Subject: Benchtop heat sealer for microplates

Hello,

Our customers are assay and PCR laboratories that seal 96-well plates with foil or film before storage. Today they use hand presses, and the seals vary with the operator. We want a semi-automated heat sealer: the user lays in plate and foil and presses a button, and the machine takes the plate in, seals it and gives it back. We expect to sell 1,500 a year.

Plates have the SBS footprint, 127.76 x 85.48 mm, wells at 9 mm pitch and an upper body no larger than 124 x 82 mm. Heights run from 10 to 44 mm, including PCR plates with 0.2 ml conical wells. The whole plate must come clear of the machine's front, so that it lifts straight up.

Foils need 100 to 180 °C and a force that can be set from 80 to 250 N. From cold, 180 °C should take no more than 8 minutes.

Bench space is 210 mm wide, 440 deep and 370 high, closed. One person carries it, so 12 kg at most, complete.

Hands will be near it. The moving plate may push a hand with no more than 20 N, and the hot part must be out of reach during loading. 30 N pressed down on the front of whatever is put out for loading must not tip the machine. Touched surfaces stay below 60 °C. If the power fails, the plate must be recoverable without dismantling. Wells get spilled: what lies under the plate must come out for washing.

Supply is 230 V through an IEC 60320 C14 inlet, to IEC 61010-1.

Parts and assembly should cost no more than 1,100 euros. We assemble and test in house, and buy from local foundries, moulders, machinists, sheet-metal and press shops, electronics assemblers and the usual catalogues.

Regards,
Product management

---

**What the brief comes down to**

Three load cases matter: 250 N between plate and hot face, for which I size at 300 N; 30 N down on the front of the loaded carrier at full reach; and a hand in the way of the moving plate. The hard geometry is plate height, because one press must meet tops that differ by 34 mm.

**Bringing the plate in and out**

1. *A motor drawer, with the plate's long side across.* Turned the other way, the plate needs at least 21 mm more travel to come clear. The machine would still fit 440 mm, but the tipping lever would grow by as much. Travel is 170 mm.

2. *Rails under the tray.* Two size 9 ball rails lie under a 142 mm tray, at 66.5 mm each side of the middle. Blocks laid flat beside the same tray, with the same clearances, would push everything outside them out by 14.5 mm a side. The width over the screw heads would go from 184 to 213 mm, past the 210 allowed.

3. *A weak drawer motor, on purpose.* A 0.14 N m stepper turns a pinion of 10 mm pitch radius: 0.14 / 0.010 = 14 N at the rack, below the 20 N limit. Without power the drawer runs free.

4. *A back wall on the drawer.* While the drawer is out, a steel guard fills the mouth in front of the hot platen, with 3 mm free at the top and sides and, at its foot, two notches only 8 mm high.

5. *A spring-steel tab as outer stop.* Its shoulder catches behind the front wall. Pressed down, it lets the drawer out for service.

**Pressing 300 N without loading the drawer**

6. *The table rises; the platen stays up.* A platen driven down would press on the tray, whose blocks stand 46 mm in front of the plate's centre: 250 x 0.046 = 11.5 N m on small guides. Instead a table passes up through the tray's window and lifts the plate off it. The force runs through shelf, two uprights and bridge, and never through the rails.

7. *A Tr8x2 lead screw on its own stepper.* The lead angle is atan(2 / (π x 7)) = 5.2°, below a friction angle of about 6°, so the screw holds without current. At 46% efficiency, 300 N needs 300 x 2 / (2π x 0.46) = 0.21 N m; the motor gives 0.55. The nut floats 1 mm each way, so that the two 10 mm guide rods alone guide the table.

8. *Two seats instead of a longer lift.* From one low seat, a 10 mm plate would need about 55 mm of stroke for 250 N. PCR wells need a block with cones in any case, so that block also raises low plates by 21 mm. Plates up to 28 mm stand on this adapter, taller ones in the pan beneath it. The stroke is 38 mm.

9. *A sprung platen.* Four springs give 80,000 x 1.8⁴ / (8 x 14.2³ x 5) = 7.3 N/mm each. Fitted 2 mm short they hold 59 N, and the head weighs about 7 N, so the force starts near 66 N and grows by about 30 N a millimetre. Force is therefore set by counting motor steps after a microswitch reports contact, with no load cell to buy.

**Keeping the heat in one place**

10. *Platen.* Aluminium, 112 x 75 x 15.5 mm, covers all well rims and passes through an open frame that holds the foil's margin. Two 130 W cartridges heat about 0.33 kg: 0.33 x 900 x 160 / 260 = 183 s to 180 °C, before losses.

11. *Heat path.* Steatite posts, fibre board and a stainless shield separate platen and carrier. A fan draws air past the head and out at the rear. A 240 °C cut-out with manual reset backs up the relay.

12. *Mains at the back.* A layer under the press would add at least the supply's 30 mm, giving 359 mm. That fits, but spills drain there. Supply, relay and control board hang on the rear panel.

**Case and frame at 1,500 a year**

13. *Folded steel, not a casting.* A cast frame needs a tool and machined faces. Laser-cut, folded sheet needs neither, and the cost target decides for it. The frame is 2 mm, the skins 1 mm: 2 mm skins would add about 2 kg and break the 12 kg limit.

14. *Plastic mouldings only at the front and brow,* where the shape is curved and the volume pays for tools: flame-retardant ABS with walls of 2.5 to 3 mm, and plain ABS for knob and buttons.

**How the pieces are made**

- Panels, frame, brackets: laser, press brake, powder or zinc; clinch nuts give thin sheet its threads.
- Bezel, brow, control panel, drawer front, knob, buttons: injection moulding, drafted, with cored bosses.
- Tray, table, pan, adapter, platen: milled 6061; the platen gets PTFE, the others anodising. Inside corners are rounded for the cutter.
- Guide rods: turned 420 stainless, hardened and ground. Bushes and spring seats: turned phosphor bronze.
- Acetal rack: milled. Brass pinion: hobbed. Both are module 1.
- Release tab, seal holder and heat shield: cut and folded stainless strip.
- Feet: moulded rubber. Springs: coiled. Lagging: cut from fibre board. Carrier: laser-cut aluminium.
- Bought: motors, rails, heaters, sensors, switches, supply, relay, fan, posts, screws.

**Order of assembly**

1. Feet and left upright to the base.
2. Shelf with lift motor, yoke and rods.
3. Deck with bushes, drawer motor and the drawer, still without its front; set the rack's mesh in its slots; add the table.
4. Right upright.
5. Head, built up from the platen and hung under the bridge; set the microswitch in its slots, just past its click.
6. Front wall, drawer front, then the bezel with its controls.
7. Rear panel with mains parts; wire and earth.
8. Side panels and cover; test earth, insulation and a trial seal.

**Check against the brief**

- Size: met; 184 x 391 x 329 mm over screw heads, knob and switch, of 210 x 440 x 370, without the mains plug. The 49 mm left behind calls for an angled plug.
- Mass: met; 9.6 kg, and about 10.4 with the loose ware, of 12 allowed.
- Plates of 10 to 44 mm: met for flat-bottomed plates; the nest, 128.4 x 86.2 mm, takes their footprint. The tightest is a 28 mm plate on the adapter, whose foil frame passes 1.8 mm under the mouth's edge. How high PCR plates stand in the cones varies with their make; to be tested.
- Plate clear of the front: met, by at least 5 mm from the knob. The foil frame's rear tab reaches 5 mm under the knob, so the frame must be drawn forward as it is lifted high.
- 80 to 250 N: the upper end is met only with springs at their nominal force, the lower end is to be tested. The microswitch's plunger moves 0.8 mm; pressed home, it might report contact only at the end of that, when the force is already 66 + 0.8 x 29 = 89 N. The switch therefore sits 0.3 mm lower, with its plunger 0.5 mm in, and is set in its slots to just past its click. With 0.1 mm for its differential and 0.1 mm for the setting, it reports within 0.2 mm: 66 + 0.2 x 29 = 72 N, which leaves 8 N for the springs' spread. For the upper end the worst plate, just over 28 mm in the pan, meets the platen at 30.3 mm of lift and has 250 N at 36.6; the upper barrier stands at 37, where the force is 66 + 6.7 x 29 = 260 N. Springs 5% weak would miss 250 N, so their drawing must limit the force at both ends of that travel.
- 180 °C in 8 minutes, and even heat: to be tested.
- Push on a hand: met at 14 N for a steady push, from rated torque; the first impact, and reversal by firmware, to be tested.
- Hot part out of reach in loading: met by the guard, whose widest gap, 8 mm, stops a 12 mm test finger.
- 30 N on the open drawer: estimated to tip at about 40 N on the drawer's face. On its lip the lever is 229 mm instead of 217, which leaves 40 x 217 / 229 = 38 N; to be tested on the lip.
- Surfaces below 60 °C, and IEC 61010-1: to be tested.
- Power failure: the winding down is to be tested. With the machine tilted, a screwdriver through the base winds the lift down. The drawer then runs free, but a flush front would give no grip to pull it out. A moulded lip, 60 mm wide, therefore stands 12 mm out of the drawer front. Pulling takes about 5 N for the rails and 1 N for the dead motor; thumb and finger, pinching the lip with 20 N at a friction of 0.3, hold 2 x 0.3 x 20 = 12 N.
- Washing: met; pan and adapter lift out. Nothing inside is sealed, though. What misses them falls on the deck and leaves through the base's slots; the spill test of IEC 61010-1 must show that it stays off live parts.
- C14 inlet: met; 300 W / 230 V = 1.3 A, and it is rated 4 A.
- Cost: not costed; quotes and assembly times must be summed against 1,100 euros. Folded frame, catalogue drives and force by step count serve it.

Two weak spots remain. The screw's self-locking margin is under 1°, and the force limit exists only in firmware, which also treats 32 mm of lift without contact as "no plate". The motor could press with 0.55 x 2π x 0.46 / 0.002 = 795 N, so its driver needs a fixed current limit before release. If the greased screw creeps under 300 N, it must become a Tr8x1.5.

design.py (build123d, millimetres) builds the pieces and their assembly, and ends with product, the parts list, where each made piece names the folder of its shop programs. Its other words: bodies: what moves as one, the first standing still; joins: how the copies of a body hold; joints: a tree, each at 0 in the pose drawn; stops: copies that meet at the end of a range; couples: gears, screws, belts and cables; followers: pushed along until they touch; springs: their two ends; cables: drawn only; order: each copy with the way it comes from, and how far; show: about six seconds of the product at work; pushed: stays until it is moved on; limbs: a latch, tab or flap that bends as part of its piece; yearly: how many are made in a year; spec: the ratings, loads, sizes and flows of such a product; turn: leaves its place by turning. Part 1 of 3:

FILE: design.py
"""Semi-automated microplate heat sealer: a motor drawer carries the plate in, and a screw lift presses it against a sprung hot platen."""
import functools
import math

from build123d import *


# Stock
STRIP, SKIN, SHEET, PLATE = 0.5, 1, 1.5, 2
WALL, THIN_WALL, DRAFT, GAP = 3, 2.5, 1, 0.3
CLEARANCE = {2: 2.4, 2.9: 3.4, 3: 3.4, 4: 4.5}
PITCH = {2: 0.4, 3: 0.5, 4: 0.7, 6: 1}
HEADS = {"ISO7045": {2: (4, 1.6), 3: (5.6, 2.4), 4: (8, 3.1)}, "ISO7380": {3: (5.7, 1.65), 4: (7.6, 2.2)},
         "ISO4762": {3: (5.5, 3), 4: (7, 4)}, "ISO10642": {4: (8.96, 2.48)}, "TAPPING": {2.9: (5.5, 2.4)}}
HEXAGONS = {2: 4, 3: 5.5, 4: 7}
CLINCH = {3: (4.2, 6.3, 1.5), 4: (5.4, 7.9, 2)}  # self-clinching nuts: shank, body, height
BOSS_D, PILOT_D, ADJUST = 6, 2.3, 2

# Case
WIDTH, DEPTH, FLOOR_Z, SEAM_Z, TOP_Z = 178, 327, 15, 291.5, 310
FLANGE, LAP = 18, 15
LIP_END, LIP_JOG, LIP_ANGLE, LIP_HIGH = 22, 1.5, 13, 8  # a joggle six and a half thicknesses long
VENT_Y, VENT_ZS, VENT_PITCH, VENT_COLUMNS, VENT_ROWS, VENT_W = 82, (60, 260), 9.2, 11, 4, 2.5
SIDE_SCREW_END, LOW_SCREW_Z = 52, 25
FOOT_X, FOOT_YS, FOOT_D, FOOT_TIP_D, FOOT_BORE, FOOT_WEB = 58, (13, 295), 24, 20, 11, 5
TAB_X, TAB_W = 62, 15  # tabs of the top cover
GRILLE_W, GRILLE_PITCH, FLOOR_VENT_Y, FLOOR_VENT_L, FLOOR_VENTS, CRANK_D = 4, 6.5, 150, 50, 16, 10
REAR_Y = DEPTH - SKIN - SHEET

# Bezel and brow
BEZEL_Z, BEZEL_R, EDGE_R, BROW_DEPTH = 329, 17.5, 1.5, 38
FACE_Y, FACE_Z, FACE_R = -43, 212, 300  # crest and radius of the bowed face
CHIN = [(5, -28, 7.5), (40, -29, 6), (75, -30.5, 4.5), (110, -33.5, 2.5), (140, -36.7, 1.3), (175, -41, 0.3)]  # height, edge, crown
OPENING_W, OPENING_Z, SPLIT_Z, OPENING_TOP, OPENING_R = 146, 136, 217, 317.5, 9.5
DOOR_Y, DOOR_DEPTH, DOOR_GAP = -42.8, 11, 0.6
PULL_W, PULL_OUT, PULL_Z = 60, 12, 150  # lip of the drawer front
RIM = [(0, 2.5, 2.5), (2.5, 6, 8.5), (9.5, 12.5, 20)]  # depth, and spread beside and below the drawer front
BEZEL_BOSSES = [(79.5, 305, 13), (70, 100, 18)]  # x, z and depth of the hole
LEDGE_X, LEDGE_ZS, LEDGE = 58, (226, 294), 2  # seats of the control panel

# Controls, in the panel's own plane about the knob
KNOB_Z, TILT, PANEL_BOTTOM, PANEL_TOP = 243, 8, -25.3, 75.5
KNOB_D, KNOB_TOP_D, KNOB_H, KNOB_SUNK, KNOB_FLUTES, KNOB_PUSH = 24.5, 22, 17, 2, 24, 0.5
BUTTON_X, BUTTON_D, BUTTON_H, BUTTON_SUNK, BUTTON_PUSH, CAP_WALL = 39, 14, 2.5, 5.2, 0.3, 2
WINDOW_W, WINDOW_H, WINDOW_Z, WINDOW_T, WINDOW_SUNK, WINDOW_LAND = 70, 36.5, 287, 1, 0.6, 3.5
BOARD_T, KEYS_DOWN, KEYS_W, KEYS_YS, DISPLAY_Y = 1.6, 13, 136, (-16, 70), 44.5
PANEL_SCREWS = [(x, y) for x in (-64, 64) for y in (-8, 45)]
KEYS_SCREWS = [(-18, -11), (18, -11)]
KEYS_PLUG = (0, 18)
SPINDLE_D, SPINDLE_FLAT, SPINDLE_STEP, SPINDLE_TOP, STEM_D, GRIP = 6, 1.5, 0, 7, 3.5, 0.06
HUB_WALL, HUB_SLIT, KNOB_RING = 1.1, (0.8, 6), (9.2, 8.2, 4)

# In the encoder, from the board up: a snap dome under the shaft, and a sprung ball in its rotor that drops into a ring of notches
DOME_Z, DOME_D, DOME_CROWN, DOME_CUT_R, DOME_T, DOME_RISE, DOME_PRELOAD, DOME_PIN_D = 1, 8.4, 6, 5, 0.07, 0.4, 0.06, 2
ENCODER_W, ROTOR_D, ROTOR_ZS, NOTCH_Z, NOTCH_R, NOTCH_FLANK, DETENTS, BALL_D, BALL_LIFT = 12, 9, (2.7, 5.5), 2, 5.2, 30, 20, 2, 0.3
DETENT_SPRING = (1.9, 0.3, 10, 7.4, 5.2)  # outside, wire, active coils, free and fitted length
BALL_X = NOTCH_R - BALL_D / 2 / math.cos(math.radians(NOTCH_FLANK))
BALL_REACH = DETENT_SPRING[4] + math.sqrt(BALL_D**2 - (DETENT_SPRING[0] - 2 * DETENT_SPRING[1]) ** 2) / 2  # the ball nests in the spring's end

# Frame
AXIS_Y, FRAME_X, UPRIGHT_W, TIE_Y, AIR_W, AIR_ZS = 60, 85, 116, 40, 64, ((0, 45), (73, 108), (166, 268))
SHELF_Z, DECK_Z, BRIDGE_Z, SHELF_W, BRIDGE_BACK = 63, 140, 287, 76, 52
WALL_Y, WALL_W, WALL_ZS, MOUTH_W, MOUTH_Z, LUG_Z, SILL_Z, SILL_GAP = -12, 169, (85, 316), 136, 209, 162.5, 142.7, 104
INSIDE_X, FLANGE_HOLE = FRAME_X - PLATE, 11

# Lift
STROKE, LEAD, SCREW_D, SCREW_L = 38, 2, 8, 71
LIFT_MOTOR, MOTOR_FLANGE = (56.4, 41, 38.1, 47.14, 5.1, 5), 5  # NEMA 23: square, length, pilot, and spacing, size and depth of the holes
YOKE_Z, YOKE_L, YOKE_W, NUT_D, NUT_L, NUT_FLANGE, NUT_PCD, NUT_FLOAT = SHELF_Z + FLANGE, 80, 34, 10.2, 13.5, 3.5, 16, 1
NUT_BOLT = (4, 2.5, 3, 4, 7, 3)  # shoulder screws: size and length of shoulder, thread and head
ROD_X, ROD_D, ROD_L, ROD_THREAD, ROD_CORE, ROD_CHAMFER, PLAY = 28, 10, 60, 11, 14, 0.5, 0.04
BUSH_D, BUSH_FLANGE_D, BUSH_FLANGE, BUSH_PCD = 16, 30, 4, 23
BUSH_L = DECK_Z - PLATE - YOKE_Z - STROKE
TABLE_W, TABLE_L, TABLE_T, TABLE_R, ACCESS_D = 80, 64, 7, 6, 8
TABLE_Z = YOKE_Z + ROD_L + TABLE_T
DOWELS, DOWEL_D, DOWEL_L, DOWEL_OUT, DOWEL_PLAY, DOWEL_LEAD, DOWEL_GRIP = [(-20, -24), (20, 24)], 6, 10, 4.5, 0.3, 1.5, 0.02
EYE_L, EYE_W, EYE_H, EYE_FORK, EYE_GAP, EYE_FOOT, EYE_HOLES = 24.5, 6.3, 10.8, 11.9, 3.1, 3.1, 19  # slotted light barriers
LIFT_FLAG, LIFT_FLAG_CLEAR = (-14, -4.5), 5
LIFT_EYE_ZS = (YOKE_Z + LIFT_FLAG[0] + 1, YOKE_Z + STROKE + LIFT_FLAG[1] - 1)  # each beam breaks 1 before its stop

# Drawer
TRAVEL, RAIL_X, RAIL_YS, RAIL_HOLES, BLOCK_Y, GUIDE_H = 170, 66.5, (-27.5, 217.5), (-20, 120, 200), 14, 10  # size 9 linear guides
RAIL_PITCH, RAIL_NOSE, BLOCK_THREAD = 20, (1.5, 8), 3
TRAY_W, TRAY_YS, TRAY_T, TRAY_NEST, TRAY_R, TRAY_CORNER = 142, (-28, 225), 8, 4, 6.5, 3
TRAY_Z = DECK_Z + GUIDE_H + TRAY_T
TRAY_WINDOWS = [(0, 0, 92, 72), (-5, 73, 98, 40), (-5, 138, 98, 38)]  # centre and size
DRAWER_MOTOR = (35.2, 34, 22, 26, 3, 4.5)  # NEMA 14
PINION_X, PINION_Y, MODULE, TEETH, BACKLASH = 36, 11, 1, 20, 0.08
PINION_Z, HUB_D, HUB_L, PINION_FACE, SET_Z, SHAFT_D, SHAFT_FLAT, SPACER_L = 131, 14, 12, 6.5, 3.5, 5, 2, 10
RACK_W, RACK_T, RACK_GAPS, RACK_HOLES = 9, 6, range(-4, 59), (4, 115, 150)
PITCH_R = MODULE * TEETH / 2
RACK_YS = [k * math.pi * MODULE for k in (RACK_GAPS[0] - 0.5, RACK_GAPS[-1])]
BRACKET_W, BRACKET_H, BRACKET_FOOT, BRACKET_X = 120, 46, 17, 38
GUARD_GAP, GUARD_FOOT_W, GUARD_NOTCH = 3, 110, 8
FLAG_X, FLAG_YS, FLAG_CLEAR = -42.5, (190, 210), 1.5
DRAWER_EYE_YS = (FLAG_YS[0] - TRAVEL + 1, FLAG_YS[1] - 0.5)  # the beams break 1 and 0.5 before the stops
LEAF_T, LEAF_ROOT, LEAF_TIP, LEAF_X, LEAF_W, LEAF_RISE = 0.8, 188, 112, -57, 9, 10

# Labware, pan and adapter: SBS plate, SBS nest and the 17 degree seat of 0.2 ml PCR wells
SBS_L, SBS_W, SBS_H, SBS_R, SBS_TOP, SBS_AIR, NEST_L, NEST_W = 127.76, 85.48, 14.35, 3.2, (124, 82), 2.4, 128.4, 86.2
WELLS, WELL_D, WELL_TIP_D, WELL_ANGLE, WELL_LEAD = (9, 9, 12, 8), 5.6, 3.2, 17, 0.5
WELL_CONE = (WELL_D - WELL_TIP_D) / 2 / math.tan(math.radians(WELL_ANGLE / 2))
NEST_OUTSIDE, NEST_R, NEST_RIM, LEAD_IN, RELIEF_R, PAD, PAD_R = (133, 91), 4, 4, 0.8, 3, (108, 72), 3
RELIEF_AT = [(s * (NEST_L / 2 - 2), t * (NEST_W / 2 - 2)) for s in (-1, 1) for t in (-1, 1)]
PAN_H, PAN_MOAT, PAN_RECESS = 6, 3, [size + 2 * GAP for size in NEST_OUTSIDE]
ADAPTER_FOOT, ADAPTER_H, ADAPTER_MOAT, FINGER_GAP, FINGER_DOWN = 5, 21, 12, 70, 7
FOIL_T, HOLDER_LIP, HOLDER_PLAY, HOLDER_CLEAR, HOLDER_TAB = 0.1, 4, 0.7, 2, (50, 12, 5.5)  # the tabs' width, reach and drop
PAN_Z = TRAY_Z - TRAY_NEST
NEST_Z = PAN_Z + PAN_H + ADAPTER_H - SBS_AIR

# Sealing head
PLATEN_L, PLATEN_W, PLATEN_T, PLATEN_Z, PLATEN_R, PLATEN_THREAD, PLATEN_CORE = 112, 75, 15.5, 210, 3, 9.5, 11.5
HEATER_X, HEATER_D, HEATER_DEPTH, PROBE_D, PROBE_DEPTH, BORE_Z, SET_Y = 28, 8, 67, 4, 37, 8, 14
CUTOUT_Y, CUTOUT_HOLES, EARTH_SCREW = -12, 24, (19, SET_Y)
POST_X, POST_Y, POST_D, POST_L = 44, 30, 10, 10
SHIELD_Z, SHIELD_GAP, SHIELD_WINDOW = PLATEN_Z + PLATEN_T + POST_L + STRIP, 4, (-4, 68, 54)
LAGGING_WINDOWS = [(CUTOUT_Y, 36, 20), (SET_Y, 66, 10)]  # middle and size
CARRIER_L, CARRIER_W, CARRIER_T, EAR = 140, 84, 6, (81, 38, 48)
CARRIER_Z = SHIELD_Z + POST_L
BOLT_X, BOLT_D, BOLT_THREAD = 60, 8, 6
GUIDE_BOLT = (BOLT_D, BRIDGE_Z - CARRIER_Z - CARRIER_T, BOLT_THREAD, 11, 13, 5.5)
SEAT_D, SEAT_PLAY, SEAT_BORE, SEAT_NECK, SEAT_FLANGE_D, SEAT_FLANGE, SEAT_SPIGOT_D = 11, 0.2, 8.4, 1.8, 17, 2, 11.8
SPRING_D, SPRING_WIRE, SPRING_COILS, SPRING_FREE, PLATEN_RISE = 16, 1.8, 5, 33, 15.2
SPRING_L = BRIDGE_Z - PLATE - SEAT_FLANGE - CARRIER_Z - CARRIER_T
SEAT_SPIGOT = SPRING_L - PLATEN_RISE
SWITCH_Y, SWITCH_T, SWITCH_TOP, SWITCH_DOWN, PLUNGER_Y, PLUNGER_FREE = 106, 6.4, 7, 8.8, -2.5, 9.3  # the carrier holds the plunger just past its click

# On the rear panel, as x and height
INLET, ROCKER, EARTH_SPOTS, SUPPLY, RELAY, CONTROL = (-45, 58), (15, 58), [(-28, 85), (-8, 85)], (-30, 150), (45, 108), (0, 250)
FAN, FAN_SIZE, FAN_T, FAN_BORE, FAN_HOLES, FAN_SLOTS, NEUTRAL, NEUTRAL_HOLES, EAR_T = (43, 172), 60, 15, 57, 50, 8, (52, 52), 28, 3
INLET_BODY, INLET_FLANGE, ROCKER_BODY, ROCKER_SWING, RELAY_FOOT, RELAY_HOLES = (27, 31), 3, (19, 12.7), 24, 4, 47.6
CONTROL_W, CONTROL_H, STANDOFF_D, STANDOFF_L = 130, 80, 4.2, 8
CONTROL_HOLES = [(s * (CONTROL_W / 2 - 5), t * (CONTROL_H / 2 - 5)) for s in (-1, 1) for t in (-1, 1)]

# In the mains switch, from the rocker's pivot: a sprung plunger tips a contact blade over the common terminal's edge
ROCKER_FOOT, ROCKER_TABS, FULCRUM_Z, BLADE_XS, BLADE_W, BLADE_TILT, TOGGLE_D = 2, (0, 7), -8, (-4, 7.5), 4, 10, 3
TOGGLE_SPRING, TOGGLE_SEAT, TOGGLE_STEM, TOGGLE_LIFT, HORN_GAP, HORN_H, SWITCH_FLOOR = (2.9, 0.45, 7, 8.2, 6), 2, (4.6, 8), 0.5, 6.05, 3.4, -10
TOGGLE_REACH = (-FULCRUM_Z * math.cos(math.radians(BLADE_TILT)) - STRIP - TOGGLE_D / 2) / math.cos(math.radians(BLADE_TILT + ROCKER_SWING / 2))  # to the nose's centre

# Wiring
BASE_STUD, STUD_D, STUD_L, LUG_T, WASHER_T, NUT_H = (-15, 280), 4, 12, 0.8, 0.5, 3.2
CLIP_X, CLIP_D, CLIP_W, CLIP_T = 12, 14, 10, 2

SIDES = (-1, 1)
FOUR = [(s, t) for s in SIDES for t in SIDES]
DOWN, FRONT, BACK = Rot(180, 0, 0), Rot(90, 0, 0), Rot(-90, 0, 0)
SIDE = {s: Rot(0, 90 * s, 0) for s in SIDES}
ON_FLOOR, HANGING = (Align.CENTER, Align.CENTER, Align.MIN), (Align.CENTER, Align.CENTER, Align.MAX)


def face_y(z):
    return FACE_Y + FACE_R - math.sqrt(FACE_R**2 - (z - FACE_Z) ** 2)


def on_axis(z, x=0, y=0):
    return Pos(x, AXIS_Y + y, z)


def on_rear(spot, x=0, z=0, inward=0):
    return Pos(spot[0] + x, REAR_Y - inward, spot[1] + z)


# Where the pieces stand
CASE_AT, COVER_AT, WALL_AT, REAR_AT = Pos(0, 0, FLOOR_Z), Pos(0, 0, TOP_Z), Pos(0, WALL_Y, 0), Pos(0, REAR_Y, 0)
UPRIGHT_AT = on_axis(FLOOR_Z + PLATE, FRAME_X)
SHELF_AT, YOKE_AT, DECK_AT, TABLE_AT, TRAY_AT, BRIDGE_AT = (on_axis(z) for z in (SHELF_Z, YOKE_Z, DECK_Z, TABLE_Z, TRAY_Z, BRIDGE_Z))
PAN_AT, PLATEN_AT, SHIELD_AT, CARRIER_AT = (on_axis(z) for z in (PAN_Z, PLATEN_Z, SHIELD_Z, CARRIER_Z))
RACK_AT = Pos(PINION_X + PITCH_R, PINION_Y, TRAY_Z - TRAY_T)
MOTOR_AT = Pos(PINION_X, PINION_Y, DECK_Z - PLATE - SPACER_L)
BRACKET_AT, GUARD_AT = Pos(0, TRAY_YS[0] - PLATE, TRAY_Z), Pos(0, WALL_Y + TRAVEL, TRAY_Z)
DOOR_AT = Pos(0, DOOR_Y, (OPENING_Z + SPLIT_Z) / 2) * FRONT
PANEL_AT = Pos(0, face_y(KNOB_Z), KNOB_Z) * Rot(90 - TILT, 0, 0)
KEYS_AT = PANEL_AT * Pos(0, 0, -KEYS_DOWN - BOARD_T)
WINDOW_AT = Pos(0, face_y(WINDOW_Z), WINDOW_Z) * Rot(90 - math.degrees(math.asin((WINDOW_Z - FACE_Z) / FACE_R)), 0, 0) * Pos(0, 0, -WINDOW_SUNK - WINDOW_T)
CONTROL_AT = on_rear(CONTROL, inward=STANDOFF_L - SHEET) * FRONT
SWITCH_AT = Pos(INSIDE_X - SWITCH_T / 2, SWITCH_Y, CARRIER_Z - SWITCH_DOWN)
ROCKER_AT = on_rear(ROCKER, inward=-SHEET) * BACK
TOGGLE = Rot(0, ROCKER_SWING / 2, 0) * Pos(0, 0, TOGGLE_SEAT) * DOWN  # the spring's seat in the rocker
TOGGLE_AT, BLADE_AT = ROCKER_AT * TOGGLE, ROCKER_AT * Pos(0, 0, FULCRUM_Z) * Rot(0, -BLADE_TILT, 0)
DETENT = Pos(BALL_X - BALL_REACH, 0, sum(ROTOR_ZS) / 2 - KEYS_DOWN) * SIDE[1]  # the spring's seat in the rotor
DETENT_AT, DOME_AT = PANEL_AT * DETENT, KEYS_AT * Pos(0, 0, BOARD_T + DOME_Z)
DRAWER_EYES = [Pos(FLAG_X, y, DECK_Z - PLATE - EYE_FOOT) for y in DRAWER_EYE_YS]
LIFT_EYES = [on_axis(z, -INSIDE_X, (PLATE - YOKE_W) / 2) * SIDE[1] * Rot(0, 0, 90) for z in LIFT_EYE_ZS]
BLOCKS = [Pos(s * RAIL_X, BLOCK_Y, DECK_Z) for s in SIDES]
BOLTS = [(s * BOLT_X, t * POST_Y) for s, t in FOUR]
BORES = [(-HEATER_X, HEATER_D, HEATER_DEPTH), (0, PROBE_D, PROBE_DEPTH), (HEATER_X, HEATER_D, HEATER_DEPTH)]
CLIPS = [*(on_axis(BRIDGE_Z - FLANGE_HOLE, x, BRIDGE_BACK) * BACK for x in (-25, 40)), Pos(-56, 10, BRIDGE_Z), Pos(-30, 170, DECK_Z - PLATE) * DOWN]
RELAY_SPOTS = [(RELAY[0], RELAY[1] + t * RELAY_HOLES / 2) for t in SIDES]
EARTH_STUDS = [*(on_rear(spot, inward=-SHEET) * FRONT for spot in EARTH_SPOTS), Pos(*BASE_STUD, FLOOR_Z)]
# Each earth lug lies on a toothed washer: the inlet's on a stud of its own, then those for platen and base, and on the platen. The supply's shares the second stud
EARTHS = [*(on_rear(spot) * FRONT * Rot(0, 0, -90 * s) for spot, s in zip(EARTH_SPOTS, SIDES)), Pos(*BASE_STUD, FLOOR_Z + PLATE), PLATEN_AT * Pos(*EARTH_SCREW, PLATEN_T) * Rot(0, 0, 90)]
LUGS = [*(place * Pos(0, 0, WASHER_T) for place in EARTHS), EARTHS[1] * Pos(0, 0, WASHER_T + LUG_T) * Rot(0, 0, -90)]

# Screws: standard, size and the face under each head or washer. Those of drawer and lift go in with thread-locker
SCREWS = {
    "Foot screw": ("ISO7045", 4, 10, [Pos(s * FOOT_X, y, FLOOR_Z - FOOT_WEB) * DOWN for s in SIDES for y in FOOT_YS]),
    "Upright screw": ("ISO7380", 4, 8, [on_axis(FLOOR_Z, s * (FRAME_X - FLANGE_HOLE), t * TIE_Y) * DOWN for s, t in FOUR]),
    "Shelf screw": ("ISO7380", 4, 6, [on_axis(SHELF_Z - FLANGE_HOLE, s * FRAME_X, t * 22) * SIDE[s] for s, t in FOUR]),
    "Deck screw": ("ISO7380", 4, 6, [on_axis(DECK_Z - PLATE + FLANGE_HOLE, s * FRAME_X, t * TIE_Y) * SIDE[s] for s, t in FOUR]),
    "Bridge screw": ("ISO7380", 4, 6, [on_axis(BRIDGE_Z - FLANGE_HOLE, s * FRAME_X, t * TIE_Y) * SIDE[s] for s, t in FOUR]),
    "Wall screw": ("ISO7380", 4, 6, [Pos(s * 68, WALL_Y, z - FLANGE_HOLE) * FRONT for s in SIDES for z in (DECK_Z, BRIDGE_Z)]),
    "Lift motor screw": ("ISO4762", 4, 10, [on_axis(SHELF_Z - PLATE - MOTOR_FLANGE, s * LIFT_MOTOR[3] / 2, t * LIFT_MOTOR[3] / 2) * DOWN for s, t in FOUR]),
    "Rod screw": ("ISO4762", 4, 10, [on_axis(YOKE_Z - PLATE, s * ROD_X) * DOWN for s in SIDES]),
    "Table screw": ("ISO10642", 4, 16, [on_axis(TABLE_Z, s * ROD_X) for s in SIDES]),
    "Bush screw": ("ISO7380", 3, 6, [on_axis(DECK_Z, s * ROD_X, t * BUSH_PCD / 2) for s, t in FOUR]),
    "Barrier screw": ("ISO7380", 3, 10, [eye * Pos(t * EYE_HOLES / 2, 0, EYE_FOOT + PLATE) for eye in DRAWER_EYES for t in SIDES]
                      + [eye * Pos(t * EYE_HOLES / 2, 0, -PLATE) * DOWN for eye in LIFT_EYES for t in SIDES]),
    "Drawer motor screw": ("ISO7380", 3, 16, [Pos(PINION_X + s * DRAWER_MOTOR[3] / 2, PINION_Y + t * DRAWER_MOTOR[3] / 2, DECK_Z) for s, t in FOUR]),
    "Block screw": ("ISO7380", 3, 5, [block * Pos(s * 7.5, t * 8, -PLATE) * DOWN for block in BLOCKS for s, t in FOUR]),
    "Rail screw": ("ISO4762", 3, 8, [Pos(s * RAIL_X, y, TRAY_Z - TRAY_T - 3) * DOWN for s in SIDES for y in RAIL_HOLES]),
    "Rack screw": ("ISO7380", 3, 12, [Pos(PINION_X + PITCH_R + 4.6, y, TRAY_Z) for y in RACK_HOLES]),
    "Tab screw": ("ISO7380", 3, 6, [Pos(LEAF_X - 2, y, TRAY_Z + LEAF_T) for y in (FLAG_YS[0] + 4, FLAG_YS[1] - 4)]),
    "Bracket screw": ("ISO7380", 4, 8, [BRACKET_AT * Pos(s * BRACKET_X, FLANGE_HOLE, PLATE) for s in SIDES]),
    "Guard screw": ("ISO7380", 4, 8, [GUARD_AT * Pos(s * BRACKET_X, FLANGE_HOLE, SKIN) for s in SIDES]),
    "Door screw": ("TAPPING", 2.9, 9.5, [BRACKET_AT * Pos(s * 50, PLATE, z) * BACK * Rot(0, 0, 90) for s in SIDES for z in (14, 38)]),
    "Platen screw": ("ISO4762", 4, 35, [on_axis(CARRIER_Z + CARRIER_T, s * POST_X, t * POST_Y) for s, t in FOUR]),
    "Cut-out screw": ("ISO7045", 3, 6, [on_axis(PLATEN_Z + PLATEN_T + STRIP, s * CUTOUT_HOLES / 2, CUTOUT_Y) for s in SIDES]),
    "Earth screw": ("ISO7045", 4, 8, [EARTHS[-1] * Pos(0, 0, WASHER_T + LUG_T)]),
    "Switch screw": ("ISO7045", 2, 12, [SWITCH_AT * Pos(SWITCH_T / 2 + PLATE, t * 4.75, 0) * SIDE[1] for t in SIDES]),
    "Bezel screw": ("TAPPING", 2.9, 9.5, [Pos(s * x, WALL_Y + SHEET, z) * BACK for s in SIDES for x, z, _ in BEZEL_BOSSES]),
    "Panel screw": ("TAPPING", 2.9, 9.5, [KEYS_AT * Pos(x, y) * DOWN for x, y in PANEL_SCREWS + KEYS_SCREWS]),
    "Brow screw": ("TAPPING", 2.9, 9.5, [Pos(s * 45, BROW_DEPTH / 2, TOP_Z - SKIN) * DOWN for s in SIDES]),
    "Rear screw": ("ISO7380", 4, 6, [Pos(s * 50, REAR_Y + SHEET, LOW_SCREW_Z) * BACK for s in SIDES]),
    "Inlet screw": ("ISO7045", 3, 10, [on_rear(INLET, s * 18, inward=-SHEET - INLET_FLANGE) * BACK for s in SIDES]),
    "Fan screw": ("ISO7045", 3, 10, [on_rear(FAN, s * FAN_HOLES / 2, t * FAN_HOLES / 2, -SHEET) * BACK for s, t in FOUR]),
    "Terminal screw": ("ISO7045", 3, 10, [on_rear(NEUTRAL, s * NEUTRAL_HOLES / 2, inward=-SHEET) * BACK for s in SIDES]),
    "Supply screw": ("ISO7045", 3, 5, [on_rear(SUPPLY, z=t * 27.5, inward=-SHEET) * BACK for t in SIDES]),
    "Clip screw": ("ISO7380", 4, 8, [clip * Pos(0, 0, CLIP_T) for clip in CLIPS]),
    "Board screw": ("ISO7045", 3, 6, [CONTROL_AT * Pos(x, y, BOARD_T) for x, y in CONTROL_HOLES]),
    "Side screw": ("ISO7045", 4, 8, [Pos(s * WIDTH / 2, y, LOW_SCREW_Z) * SIDE[s] for s in SIDES for y in (SIDE_SCREW_END, DEPTH - SIDE_SCREW_END)]),
    "Flange screw": ("ISO7045", 3, 6, [Pos(s * 80, DEPTH, z) * BACK for s in SIDES for z in (60, 250)]),
    "Cover screw": ("ISO7045", 3, 6, [Pos(s * 50, DEPTH, TOP_Z - 9) * BACK for s in SIDES]),
}
# Washers: outside, bore, thickness and their screws. The toothed ones bite through paint, and so earth each panel; the waved ones follow the hot posts
WASHERS = {
    "Toothed washer M3": (6, 3.2, WASHER_T, ["Block screw", "Drawer motor screw", "Flange screw", "Cover screw"]),
    "Toothed washer M4": (8, 4.3, WASHER_T, ["Upright screw", "Rear screw", "Lift motor screw"]),
    "Foot washer": (9, 4.3, 0.8, ["Foot screw"]),
    "Wave washer": (9, 4.3, WASHER_T, ["Platen screw"]),
}
# Nuts: for each of their screws the grip, and the pieces that they are clinched in, in turn
UPRIGHTS = ["Upright-1", "Upright-1", "Upright-2", "Upright-2"]
NUTS = {
    "Clinch nut M3": {"Flange screw": (SKIN + SHEET, "Rear panel-1"), "Cover screw": (SKIN + SHEET, "Rear panel-1")},
    "Clinch nut M4": {"Foot screw": (FOOT_WEB + PLATE, "Base-1"), "Side screw": (SKIN + PLATE, "Base-1"), "Rear screw": (SHEET + PLATE, "Base-1"),
                      "Upright screw": (2 * PLATE, *UPRIGHTS), "Shelf screw": (2 * PLATE, "Shelf-1"), "Lift motor screw": (MOTOR_FLANGE + PLATE, "Shelf-1"),
                      "Deck screw": (2 * PLATE, "Deck-1"), "Bridge screw": (2 * PLATE, "Bridge-1"), "Wall screw": (SHEET + PLATE, "Deck-1", "Bridge-1"),
                      "Clip screw": (CLIP_T + PLATE, "Bridge-1", "Bridge-1", "Bridge-1", "Deck-1")},
    "Lock nut": {"Barrier screw": (PLATE + EYE_FOOT,), "Inlet screw": (INLET_FLANGE + SHEET,), "Fan screw": (SHEET + EAR_T,), "Terminal screw": (SHEET + EAR_T,)},
    "Switch nut": {"Switch screw": (PLATE + SWITCH_T,)},
}


def screws_in(at, name):
    """The places of these screws, seen from a piece that stands at `at`."""
    return [at.inverse() * place for place in SCREWS[name][3]]


def holes(at, clear=(), tapped=(), clinched=(), slotted=()):
    """Clearance holes, tapped holes, holes for clinch nuts and slots for the named screws, in the piece being built."""
    for name in (*clear, *tapped, *clinched):
        _, d, length, _ = SCREWS[name]
        with Locations(*screws_in(at, name)):
            Hole((d if name in tapped else CLINCH[d][0] if name in clinched else CLEARANCE[d]) / 2, length + 4)
    for name in slotted:
        _, d, length, _ = SCREWS[name]
        with Locations(*screws_in(at, name)):
            Box(ADJUST, CLEARANCE[d], 2 * length, mode=Mode.SUBTRACT)
            with GridLocations(ADJUST, 0, 2, 1):
                Hole(CLEARANCE[d] / 2, length)


def block(xs, ys, zs, mode=Mode.ADD):
    """A box between two limits on each axis, in the piece being built."""
    with Locations((min(xs), min(ys), min(zs))):
        Box(*(abs(b - a) for a, b in (xs, ys, zs)), align=Align.MIN, mode=mode)


def folded(plane, points, thick, start, end, radius=None):
    """Bent sheet: points follow one face in the plane, the metal lies to their left, and it runs from start to end along the plane's normal."""
    path, radius = [Vector(point) for point in points], radius or thick
    ways = [(b - a).normalized() for a, b in zip(path, path[1:])]
    left = lambda way, far: Vector(-way.Y, way.X) * far
    with BuildPart() as strip:
        with BuildSketch(plane.offset(start)):
            with BuildLine():
                for skin in (0, thick):
                    last = path[0] + left(ways[0], skin)
                    for corner, a, b in zip(path[1:], ways, ways[1:]):
                        setback = (radius + thick * (a.cross(b).Z > 0)) * math.tan(math.radians(a.get_angle(b) / 2))
                        leg = Line(last, corner - a * setback + left(a, skin))
                        last = TangentArc(leg @ 1, corner + b * setback + left(b, skin), tangent=a) @ 1
                    Line(last, path[-1] + left(ways[-1], skin))
                for k in (0, -1):
                    Line(path[k], path[k] + left(ways[k], thick))
            make_face()
        extrude(amount=end - start, dir=plane.z_dir)
    return strip.part


ALONG_X, ALONG_Y = Plane.YZ, Plane((0, 0, 0), (0, 0, 1), (0, 1, 0))  # sections in (y, z) and in (z, x)
RELIEF = 2 * PLATE + 1  # a flange ends this far short of the next one's outer face


def pan(front, back):
    """A plate between the uprights with four flanges turned down, its top at z = 0."""
    with BuildPart() as piece:
        add(folded(ALONG_Y, [(-FLANGE, -INSIDE_X), (0, -INSIDE_X), (0, INSIDE_X), (-FLANGE, INSIDE_X)], PLATE, front + RELIEF, back - RELIEF))
        add(folded(ALONG_X, [(back, -FLANGE), (back, 0), (front, 0), (front, -FLANGE)], PLATE, RELIEF - INSIDE_X, INSIDE_X - RELIEF))
    return piece.part


def bosses(places, length, depth):
    """Leaves screw bosses standing in the hollow being built; each place is the middle of a boss's end, with z out of its hole."""
    with Locations(*places):
        Cone(BOSS_D / 2 + length * math.tan(math.radians(DRAFT)), BOSS_D / 2, length, align=HANGING, mode=Mode.SUBTRACT)
        Cone(PILOT_D / 2 - depth * math.tan(math.radians(DRAFT / 2)), PILOT_D / 2, depth, align=HANGING)


def shell(body, hollow):
    with BuildPart() as piece:
        add(body)
        add(hollow, mode=Mode.SUBTRACT)
    return piece.part


def tube(outer, bore, length):
    with BuildPart() as piece:
        Cylinder(outer / 2, length, align=ON_FLOOR)
        Hole(bore / 2)
    return piece.part


def coil(outer, wire, coils, free, fitted):
    return tube(outer, outer - 2 * wire, fitted)


# ---------------------------------------------------------------- case

def make_base():
    half = WIDTH / 2 - SKIN
    with BuildPart() as base:
        add(folded(ALONG_Y, [(FLANGE, half), (0, half), (0, -half), (FLANGE, -half)], PLATE, GAP, REAR_Y - RELIEF))
        add(folded(ALONG_X, [(GAP, 0), (REAR_Y, 0), (REAR_Y, FLANGE)], PLATE, RELIEF - half, half - RELIEF))
        holes(CASE_AT, ["Upright screw"], clinched=["Foot screw", "Side screw", "Rear screw"])
        with Locations(BASE_STUD):
            Hole(STUD_D / 2)
        with Locations((0, AXIS_Y)):  # a screwdriver winds the lift down through here if the power fails
            Hole(CRANK_D / 2)
        with BuildSketch(), Locations((0, FLOOR_VENT_Y)), GridLocations(2 * GRILLE_W, 0, FLOOR_VENTS, 1):  # air comes in and spills run out
            SlotOverall(FLOOR_VENT_L, GRILLE_W, rotation=90)
        extrude(amount=PLATE, mode=Mode.SUBTRACT)
    return base.part


def make_foot():
    with BuildPart() as foot:
        Cone(FOOT_TIP_D / 2, FOOT_D / 2, FLOOR_Z, align=ON_FLOOR)
        fillet(foot.edges().sort_by(Axis.Z)[0], EDGE_R)
        Cone(FOOT_BORE / 2 + 0.5, FOOT_BORE / 2, FLOOR_Z - FOOT_WEB, align=ON_FLOOR, mode=Mode.SUBTRACT)
        Hole(CLEARANCE[4] / 2)
    return foot.part


def make_right_panel():
    half, top = WIDTH / 2, SEAM_Z - FLOOR_Z - GAP / 2
    jog = top - GAP - LIP_JOG / math.tan(math.radians(LIP_ANGLE))
    with BuildPart() as panel:
        add(folded(Plane.XY, [(half, GAP), (half, DEPTH), (half - LAP, DEPTH)], SKIN, 0, top))
        # A joggled lip between two reliefs tucks under the top cover
        block((half - SKIN, half), (LIP_END - SKIN, DEPTH - LIP_END + SKIN), (jog - SKIN, top), Mode.SUBTRACT)
        add(folded(ALONG_Y, [(top + LIP_HIGH, half - LIP_JOG), (top - GAP, half - LIP_JOG), (jog, half), (jog - 2 * SKIN, half)], SKIN, LIP_END, DEPTH - LIP_END))
        with BuildSketch(Plane.YZ.offset(half)):
            for z in VENT_ZS:
                corner = Vector(VENT_Y - VENT_COLUMNS * VENT_PITCH / 2, z - FLOOR_Z - VENT_ROWS * VENT_PITCH / 2)
                for k in range(1 - VENT_ROWS, VENT_COLUMNS):
                    low, high = (corner + Vector(k + row, row) * VENT_PITCH for row in (max(0, -k), min(VENT_ROWS, VENT_COLUMNS - k)))
                    SlotCenterPoint((low + high) / 2, high, VENT_W)
        extrude(amount=-SKIN, mode=Mode.SUBTRACT)
        holes(CASE_AT, ["Side screw", "Flange screw"])
    return panel.part


def make_left_panel():
    return mirror(make_right_panel(), Plane.YZ)


def make_top_cover():
    half, drop = WIDTH / 2, SEAM_Z - TOP_Z + GAP / 2
    with BuildPart() as cover:
        add(folded(ALONG_Y, [(drop, -half), (0, -half), (0, half), (drop, half)], SKIN, GAP, DEPTH))
        block((2 * SKIN - half, half - 2 * SKIN), (DEPTH - 3 * SKIN, DEPTH), (-SKIN, 0), Mode.SUBTRACT)
        add(folded(ALONG_X, [(DEPTH, drop), (DEPTH, 0), (DEPTH / 2, 0)], SKIN, 3 * SKIN - half, half - 3 * SKIN))
        for s in SIDES:
            block((s * TAB_X - TAB_W / 2, s * TAB_X + TAB_W / 2), (WALL_Y - 2, GAP), (-SKIN, 0))
        holes(COVER_AT, ["Cover screw", "Brow screw"])
    return cover.part


def make_rear_panel():
    with BuildPart() as panel:
        with BuildSketch(Plane.XZ):
            with Locations((0, (FLOOR_Z + TOP_Z) / 2)):
                RectangleRounded(WIDTH - 5 * SKIN, TOP_Z - FLOOR_Z - 4 * SKIN, 2)
            for spot, (w, h) in ((INLET, INLET_BODY), (ROCKER, ROCKER_BODY)):
                with Locations(spot):
                    Rectangle(w + 0.2, h + 0.2, mode=Mode.SUBTRACT)
            with Locations(*[(CONTROL[0] + x, CONTROL[1] + z) for x, z in CONTROL_HOLES]):
                Circle(STANDOFF_D / 2, mode=Mode.SUBTRACT)
            with Locations(*EARTH_SPOTS, *RELAY_SPOTS):
                Circle(STUD_D / 2, mode=Mode.SUBTRACT)
            for z in ((k - (FAN_SLOTS - 1) / 2) * GRILLE_PITCH for k in range(FAN_SLOTS)):  # the fan's grille
                with Locations((FAN[0], FAN[1] + z)):
                    SlotOverall(math.sqrt(FAN_BORE**2 - 4 * z**2), GRILLE_W, mode=Mode.SUBTRACT)
        extrude(amount=-SHEET)
        holes(REAR_AT, ["Rear screw", "Supply screw", "Inlet screw", "Fan screw", "Terminal screw"], clinched=["Flange screw", "Cover screw"])
    return panel.part


# ---------------------------------------------------------------- mouldings

def bezel_form(inset):
    """The bezel's outside, or with an inset its inside."""
    rows = CHIN + [(z, face_y(z), 0) for z in range(FACE_Z, BEZEL_Z + 30, 32)]
    with BuildPart() as form:
        for z, edge, crown in rows:
            with BuildSketch(Plane.XY.offset(z)):
                with BuildLine():
                    ends = [(s * (WIDTH / 2 + 1), edge + inset) for s in SIDES]
                    Bezier(ends[0], (0, edge + inset - 2 * crown), ends[1])
                    Polyline(ends[0], (ends[0][0], WALL), (ends[1][0], WALL), ends[1])
                make_face()
        loft()
        with BuildSketch(Plane.XZ) as outline:
            with Locations((0, (FLOOR_Z + BEZEL_Z) / 2)):
                Rectangle(WIDTH - 2 * inset, BEZEL_Z - FLOOR_Z - 2 * inset)
            fillet(outline.vertices().group_by(Axis.Y)[-1], BEZEL_R - inset)
            fillet(outline.vertices().group_by(Axis.Y)[0], 1.5 if inset else 3)
        extrude(amount=WALL - FACE_Y, taper=DRAFT, mode=Mode.INTERSECT)
        if not inset:
            fillet(form.faces().filter_by(GeomType.BSPLINE).sort_by(SortBy.AREA)[-1].edges(), EDGE_R)
        # The rim round the drawer front fades into the face
        for depth, beside, below in RIM:
            with BuildSketch(Plane.XZ.offset(-DOOR_Y - depth - inset)):
                with Locations((0, FACE_Z)):
                    RectangleRounded(OPENING_W + 2 * (beside - inset / 3), FACE_Z - OPENING_Z + below - inset / 3, OPENING_R + beside, align=(Align.CENTER, Align.MAX))
        loft()
    return form.part


def ledges(inner, outer, zs, down):
    """Two strips beside the controls, from the front to `down` behind the panel's plane."""
    with BuildPart() as strips:
        with BuildSketch(Plane.XZ.offset(-FACE_Y + WALL)):
            with Locations(*[(s * (inner + outer) / 2, sum(zs) / 2) for s in SIDES]):
                Rectangle(outer - inner, zs[1] - zs[0])
        extrude(amount=FACE_Y, taper=DRAFT)
        split(bisect_by=Plane(PANEL_AT).offset(-down))
    return strips.part


@functools.cache
def bezel_body():
    with BuildPart() as opening:
        with BuildSketch(Plane.XZ.offset(1 - FACE_Y)):
            with Locations((0, (OPENING_Z + OPENING_TOP) / 2)):
                RectangleRounded(OPENING_W, OPENING_TOP - OPENING_Z, OPENING_R)
        extrude(amount=FACE_Y, taper=0.6)
        with Locations(*[PANEL_AT * Pos(s * OPENING_W / 2, (LEDGE_ZS[0] + LEDGE_ZS[1]) / 2 - KNOB_Z, LEDGE - KEYS_DOWN) for s in SIDES]):
            Box(OPENING_W - 2 * LEDGE_X + 6, LEDGE_ZS[1] - LEDGE_ZS[0] + 12, 2 * LEDGE, align=HANGING, mode=Mode.SUBTRACT)
    with BuildPart() as body:
        add(bezel_form(0))
        add(opening.part, mode=Mode.SUBTRACT)
        with Locations(*[Pos((PANEL_AT * Pos(x, y, LEDGE / 2 - KEYS_DOWN)).position) * FRONT for x, y in PANEL_SCREWS]):
            Hole(2, 2 * LEDGE)
    return body.part


@functools.cache
def bezel_hollow():
    with BuildPart() as hollow:
        add(bezel_form(WALL))
        add(ledges(LEDGE_X, OPENING_W / 2 + 2.2, LEDGE_ZS, KEYS_DOWN), mode=Mode.SUBTRACT)
        for x, z, depth in BEZEL_BOSSES:
            bosses([Pos(s * x, WALL_Y, z) * BACK for s in SIDES], depth + 4, depth)
    return hollow.part


def make_bezel():
    return shell(bezel_body(), bezel_hollow())


def brow_form(inset):
    with BuildPart() as form:
        with BuildSketch():
            with Locations((0, (BROW_DEPTH + GAP) / 2)):
                Rectangle(WIDTH - 2 * inset, BROW_DEPTH - GAP - 2 * inset)
        extrude(amount=BEZEL_Z - TOP_Z - inset, taper=DRAFT)
        fillet(form.edges().filter_by(Axis.Y).group_by(Axis.Z)[-1], BEZEL_R - inset)
        fillet([edge for edge in form.faces().sort_by(Axis.Y)[-1].edges() if edge.center().Z > 0.1], 1 if inset else 2)
        if inset:
            bosses([place * Pos(0, 0, -SKIN) for place in screws_in(COVER_AT, "Brow screw")], BEZEL_Z - TOP_Z, BEZEL_Z - TOP_Z - inset)
    return form.part


def make_brow():
    return shell(brow_form(0), brow_form(THIN_WALL))


def door_form(inset):
    """The drawer front's outside or inside, its face at z = 0."""
    with BuildPart() as form:
        with BuildSketch(Plane.XY.offset(-DOOR_DEPTH)) as outline:
            Rectangle(OPENING_W - 2 * (DOOR_GAP + inset), SPLIT_Z - OPENING_Z - 2 * (DOOR_GAP + inset))
            fillet(outline.vertices().group_by(Axis.Y)[0], OPENING_R - DOOR_GAP - inset)
            fillet(outline.vertices().group_by(Axis.Y)[-1], 1)
        extrude(amount=DOOR_DEPTH - inset, taper=0.6)
        fillet(form.edges().group_by(Axis.Z)[-1], 0.5)
    return form.part


def door_hollow():
    length = TRAY_YS[0] - PLATE - DOOR_Y
    with BuildPart() as hollow:
        add(door_form(THIN_WALL))
        with Locations((0, 0, -DOOR_DEPTH)):
            Box(2 * WIDTH, WIDTH, 2 * DOOR_DEPTH, align=HANGING)
        bosses([place * Pos(0, 0, -PLATE) for place in screws_in(DOOR_AT, "Door screw")], length, length - THIN_WALL)
    return hollow.part


def door_body():
    with BuildPart() as body:
        add(door_form(0))
        with Locations((0, 0, -DOOR_DEPTH)):
            Box(BRACKET_W, SPLIT_Z - OPENING_Z - 20, WALL, align=HANGING)
        with BuildSketch(), Locations((0, PULL_Z - (OPENING_Z + SPLIT_Z) / 2)):  # a lip to pull the drawer out by if the power fails
            RectangleRounded(PULL_W, THIN_WALL, 1)
        extrude(amount=PULL_OUT, taper=DRAFT)
        fillet(body.edges().group_by(Axis.Z)[-1], 0.5)
    return body.part


def make_drawer_front():
    return shell(door_body(), door_hollow())


def bow(radius):
    """The cylinder of the bowed face, seen from the control panel."""
    return PANEL_AT.inverse() * Pos(0, FACE_Y + FACE_R, FACE_Z) * SIDE[1] * Cylinder(radius, 2 * WIDTH, rotation=(0, 0, 90), mode=Mode.PRIVATE)


def panel_body():
    face = bow(FACE_R)
    with BuildPart() as body:
        with BuildSketch(Plane.XY.offset(-KEYS_DOWN - 1)) as outline:
            with Locations((0, (PANEL_BOTTOM + PANEL_TOP) / 2)):
                Rectangle(OPENING_W - 2 * DOOR_GAP + 0.2, PANEL_TOP - PANEL_BOTTOM + 0.2)
            fillet(outline.vertices().group_by(Axis.Y)[-1], OPENING_R - GAP)
        extrude(amount=KEYS_DOWN + WALL, taper=0.6)
        add(face, mode=Mode.INTERSECT)
        with BuildSketch(Plane(PANEL_AT.inverse() * WINDOW_AT)):
            RectangleRounded(WINDOW_W + 0.2, WINDOW_H + 0.2, 2.1)
        extrude(amount=WALL, taper=-8, mode=Mode.SUBTRACT)
        with BuildSketch(Plane.XY.offset(-KEYS_DOWN + WALL)):
            with Locations((0, DISPLAY_Y)):
                RectangleRounded(WINDOW_W - 2 * WINDOW_LAND, WINDOW_H - 2 * WINDOW_LAND, 1)
        extrude(amount=KEYS_DOWN, mode=Mode.SUBTRACT)
        for x, d in ((-BUTTON_X, BUTTON_D), (0, KNOB_D), (BUTTON_X, BUTTON_D)):
            with Locations((x, 0, -KEYS_DOWN / 4)):
                Cone(d / 2 + GAP, d / 2 + GAP + 0.15, KEYS_DOWN / 1.5, mode=Mode.SUBTRACT)
    return body.part


def panel_hollow():
    inside = bow(FACE_R - WALL)
    with BuildPart() as hollow:
        add(inside)
        bosses([Pos(x, y, LEDGE - KEYS_DOWN) * DOWN for x, y in PANEL_SCREWS], KEYS_DOWN, 7.3)
        bosses([Pos(x, y, -KEYS_DOWN) * DOWN for x, y in KEYS_SCREWS], KEYS_DOWN, 9.5)
    return hollow.part


def make_control_panel():
    return shell(panel_body(), panel_hollow())


def make_window():
    with BuildPart() as window:
        with BuildSketch():
            RectangleRounded(WINDOW_W, WINDOW_H, 2)
        extrude(amount=WINDOW_T)
    return window.part


def knob_body():
    length = KNOB_H + KNOB_SUNK
    lean = math.degrees(math.atan((KNOB_D - KNOB_TOP_D) / 2 / length))
    with BuildPart() as body:
        with Locations((0, 0, -KNOB_SUNK)):
            Cone(KNOB_D / 2, KNOB_TOP_D / 2, length, align=ON_FLOOR)
        fillet(body.edges().sort_by(Axis.Z)[-1], 0.8)
        with Locations((0, 0, -KNOB_SUNK)), PolarLocations(KNOB_D / 2 + 3.8, KNOB_FLUTES, 180 / KNOB_FLUTES):
            Cylinder(4, 3 * length, rotation=(0, -lean, 0), mode=Mode.SUBTRACT)
    return body.part


def knob_hollow():
    ceiling = KNOB_H - CAP_WALL
    with BuildPart() as hollow:
        with Locations((0, 0, ceiling)):
            Cone(KNOB_D / 2 - CAP_WALL, KNOB_TOP_D / 2 - CAP_WALL, ceiling + KNOB_SUNK, align=HANGING)
        # Hub and socket for the encoder's 6 mm D-shaft; a spring ring shuts the slit hub on it
        for wall, taper, mode in ((HUB_WALL, -DRAFT / 2, Mode.SUBTRACT), (0.01, DRAFT / 2, Mode.ADD)):
            with BuildSketch(Plane.XY.offset(SPINDLE_STEP)):
                Circle(SPINDLE_D / 2 + wall)
                split(bisect_by=Plane.YZ.offset(SPINDLE_FLAT + wall), keep=Keep.BOTTOM)
            extrude(amount=ceiling - SPINDLE_STEP, taper=taper, mode=mode)
        with BuildSketch(Plane.XY.offset(SPINDLE_STEP)):
            Rectangle(HUB_SLIT[0], 2 * SPINDLE_D)
        extrude(amount=HUB_SLIT[1], taper=DRAFT)
    return hollow.part


def make_knob():
    return shell(knob_body(), knob_hollow())


def button_body():
    with BuildPart() as body:
        with Locations((0, 0, -BUTTON_SUNK)):
            Cone(BUTTON_D / 2, BUTTON_D / 2 - 0.15, BUTTON_H + BUTTON_SUNK, align=ON_FLOOR)
            fillet(body.edges().sort_by(Axis.Z)[-1], 1)
            Cylinder(BUTTON_D / 2 + 1.5, 1, align=ON_FLOOR)
    return body.part


def button_hollow():
    depth = BUTTON_H + BUTTON_SUNK - CAP_WALL
    with BuildPart() as hollow:
        with Locations((0, 0, BUTTON_H - CAP_WALL)):
            Cone(BUTTON_D / 2 - 1.5, BUTTON_D / 2 - 1.65, depth, align=HANGING)
            Cone(STEM_D / 2 + 1.1, STEM_D / 2 + 1.2, 3, align=HANGING, mode=Mode.SUBTRACT)
            Cylinder((STEM_D - GRIP) / 2, 3, align=HANGING)
    return hollow.part


def make_button():
    return shell(button_body(), button_hollow())


# ---------------------------------------------------------------- frame

def make_upright():
    foot = FLOOR_Z + PLATE
    with BuildPart() as upright:
        add(folded(ALONG_Y, [(BRIDGE_Z - foot, 0), (0, 0), (0, -FLANGE)], PLATE, -UPRIGHT_W / 2, UPRIGHT_W / 2))
        with BuildSketch(Plane.YZ):  # air windows behind the vents, above and below the shelf and beside the head
            for low, high in AIR_ZS:
                with Locations((0, (low + high) / 2 - foot)):
                    RectangleRounded(AIR_W, high - low, 5)
        extrude(amount=-FLANGE, mode=Mode.SUBTRACT)
        for at in (UPRIGHT_AT, on_axis(foot, -FRAME_X) * Rot(0, 0, 180)):  # one piece serves both sides
            holes(at, ["Shelf screw", "Deck screw", "Bridge screw"], clinched=["Upright screw"], slotted=["Barrier screw", "Switch screw"])
    return upright.part


def make_shelf():
    with BuildPart() as shelf:
        add(pan(-SHELF_W / 2, SHELF_W / 2))
        Hole(LIFT_MOTOR[2] / 2 + 0.2)
        holes(SHELF_AT, clinched=["Lift motor screw", "Shelf screw"])
    return shelf.part

def make_deck():
    front, back, top = WALL_Y + SHEET - AXIS_Y, TRAY_YS[1] + PLATE - AXIS_Y, FLANGE - PLATE
    with BuildPart() as deck:
        add(folded(ALONG_Y, [(top, INSIDE_X), (-PLATE, INSIDE_X), (-PLATE, -INSIDE_X), (top, -INSIDE_X)], PLATE, front + RELIEF, back - RELIEF))
        add(folded(ALONG_X, [(front + PLATE, -FLANGE), (front + PLATE, -PLATE), (back, -PLATE), (back, top)], PLATE, RELIEF - INSIDE_X, INSIDE_X - RELIEF))
        with Locations((-ROD_X, 0), (ROD_X, 0)):
            Hole(ROD_D / 2 + 1)
        with Locations((PINION_X, PINION_Y - AXIS_Y)):  # the pinion's teeth roof this hole
            Hole(HUB_D / 2 + 1)
        with BuildSketch():
            with Locations(*[(FLAG_X, y - AXIS_Y) for y in DRAWER_EYE_YS]):  # the light barriers reach up through these, and can be set sideways
                Rectangle(EYE_FORK + 1.5, EYE_W + 0.6)
                SlotCenterToCenter(EYE_HOLES + 1.5, CLEARANCE[3])
        extrude(amount=-PLATE, mode=Mode.SUBTRACT)
        holes(DECK_AT, ["Block screw", "Drawer motor screw", "Bush screw"], clinched=["Deck screw", "Wall screw", "Clip screw"])
    return deck.part


def make_bridge():
    with BuildPart() as bridge:
        add(pan(WALL_Y + SHEET - AXIS_Y, BRIDGE_BACK))
        with Locations(*BOLTS):
            Hole(SEAT_D / 2, PLATE)
        with BuildSketch():
            RectangleRounded(70, 60, 8)
        extrude(amount=-PLATE, mode=Mode.SUBTRACT)
        with GridLocations(2 * POST_X, 2 * POST_Y, 2, 2):  # the platen's screws come out through these
            Hole(POST_D / 2)
        holes(BRIDGE_AT, clinched=["Bridge screw", "Wall screw", "Clip screw"])
    return bridge.part


def make_front_wall():
    with BuildPart() as wall:
        with BuildSketch(Plane.XZ):
            with Locations((0, sum(WALL_ZS) / 2)):
                RectangleRounded(WALL_W, WALL_ZS[1] - WALL_ZS[0], 6)
            # The drawer's mouth, whose sills and sides lead the rails to their blocks and whose step stops the release tab, and a notch for the panel's cable
            for width, low, high in ((TRAY_W + 2, SILL_Z, LUG_Z), (MOUTH_W, SILL_Z, MOUTH_Z), (SILL_GAP, DECK_Z, LUG_Z), (104, BRIDGE_Z, BEZEL_Z)):
                with Locations((0, (low + high) / 2)):
                    RectangleRounded(width, high - low, 1, mode=Mode.SUBTRACT)
            with Locations(*[(s * TAB_X, TOP_Z - SKIN / 2) for s in SIDES]):
                Rectangle(TAB_W + SKIN, 2 * SKIN, mode=Mode.SUBTRACT)
        extrude(amount=-SHEET)
        holes(WALL_AT, ["Wall screw", "Bezel screw"])
    return wall.part


# ---------------------------------------------------------------- lift

def make_yoke():
    half = YOKE_W / 2
    with BuildPart() as yoke:
        add(folded(ALONG_X, [(half, -FLANGE), (half, 0), (-half, 0), (-half, -FLANGE)], PLATE, -YOKE_L / 2, YOKE_L / 2))
        block((LIFT_FLAG_CLEAR - INSIDE_X, -YOKE_L / 2), (-half, PLATE - half), LIFT_FLAG)  # flag for the light barriers
        with BuildSketch():  # the nut floats on two shoulder screws, and so finds the lead screw's axis
            Circle(SCREW_D / 2 + NUT_FLOAT + GAP)
            SlotCenterToCenter(NUT_PCD, NUT_BOLT[0] + 2 * NUT_FLOAT)
        extrude(amount=-PLATE, mode=Mode.SUBTRACT)
        holes(YOKE_AT, ["Rod screw"])
    return yoke.part


def make_guide_rod():
    with BuildPart() as rod:
        Cylinder((ROD_D - PLAY) / 2, ROD_L, align=ON_FLOOR)
        chamfer(rod.edges().filter_by(GeomType.CIRCLE), ROD_CHAMFER)
        with Locations((0, 0, 0), (0, 0, ROD_L)):
            Hole(2, ROD_THREAD)
            Hole(1.65, ROD_CORE)
    return rod.part


def make_guide_bush():
    with BuildPart() as bush:
        Cylinder(BUSH_FLANGE_D / 2, BUSH_FLANGE, align=HANGING)
        Cylinder(BUSH_D / 2, BUSH_L, align=HANGING)
        Hole(ROD_D / 2)
        with GridLocations(0, BUSH_PCD, 1, 2):
            Hole(SCREWS["Bush screw"][1] / 2)
    return bush.part


def make_table():
    with BuildPart() as table:
        with BuildSketch():
            RectangleRounded(TABLE_W, TABLE_L, TABLE_R)
        extrude(amount=-TABLE_T)
        with Locations(*screws_in(TABLE_AT, "Table screw")):
            CounterSinkHole(CLEARANCE[4] / 2, HEADS["ISO10642"][4][0] / 2, counter_sink_angle=90)
        with Locations(*screws_in(TABLE_AT, "Bush screw")):  # room for these heads, and a way to them
            Hole(ACCESS_D / 2)
        with Locations(*DOWELS):  # these take the pan's dowels, and centre it under the platen
            CounterSinkHole((DOWEL_D + DOWEL_PLAY) / 2, (DOWEL_D + DOWEL_PLAY) / 2 + DOWEL_LEAD, counter_sink_angle=90)
    return table.part


# ---------------------------------------------------------------- drawer

def make_tray():
    with BuildPart() as tray:
        with BuildSketch():
            with Locations((0, sum(TRAY_YS) / 2 - AXIS_Y)):
                RectangleRounded(TRAY_W, TRAY_YS[1] - TRAY_YS[0], TRAY_CORNER)
            for x, y, w, l in TRAY_WINDOWS:
                with Locations((x, y)):
                    RectangleRounded(w, l, TRAY_R, mode=Mode.SUBTRACT)
        extrude(amount=-TRAY_T)
        # Recess for the pan, with a lead-in
        for depth, taper in ((TRAY_NEST, 0), (LEAD_IN, -45)):
            with BuildSketch(Plane.XY.offset(-depth)):
                RectangleRounded(*PAN_RECESS, NEST_R + GAP)
            extrude(amount=depth, taper=taper, mode=Mode.SUBTRACT)
        holes(TRAY_AT, tapped=["Rail screw", "Tab screw", "Bracket screw", "Guard screw"], slotted=["Rack screw"])  # the slots set the mesh
    return tray.part
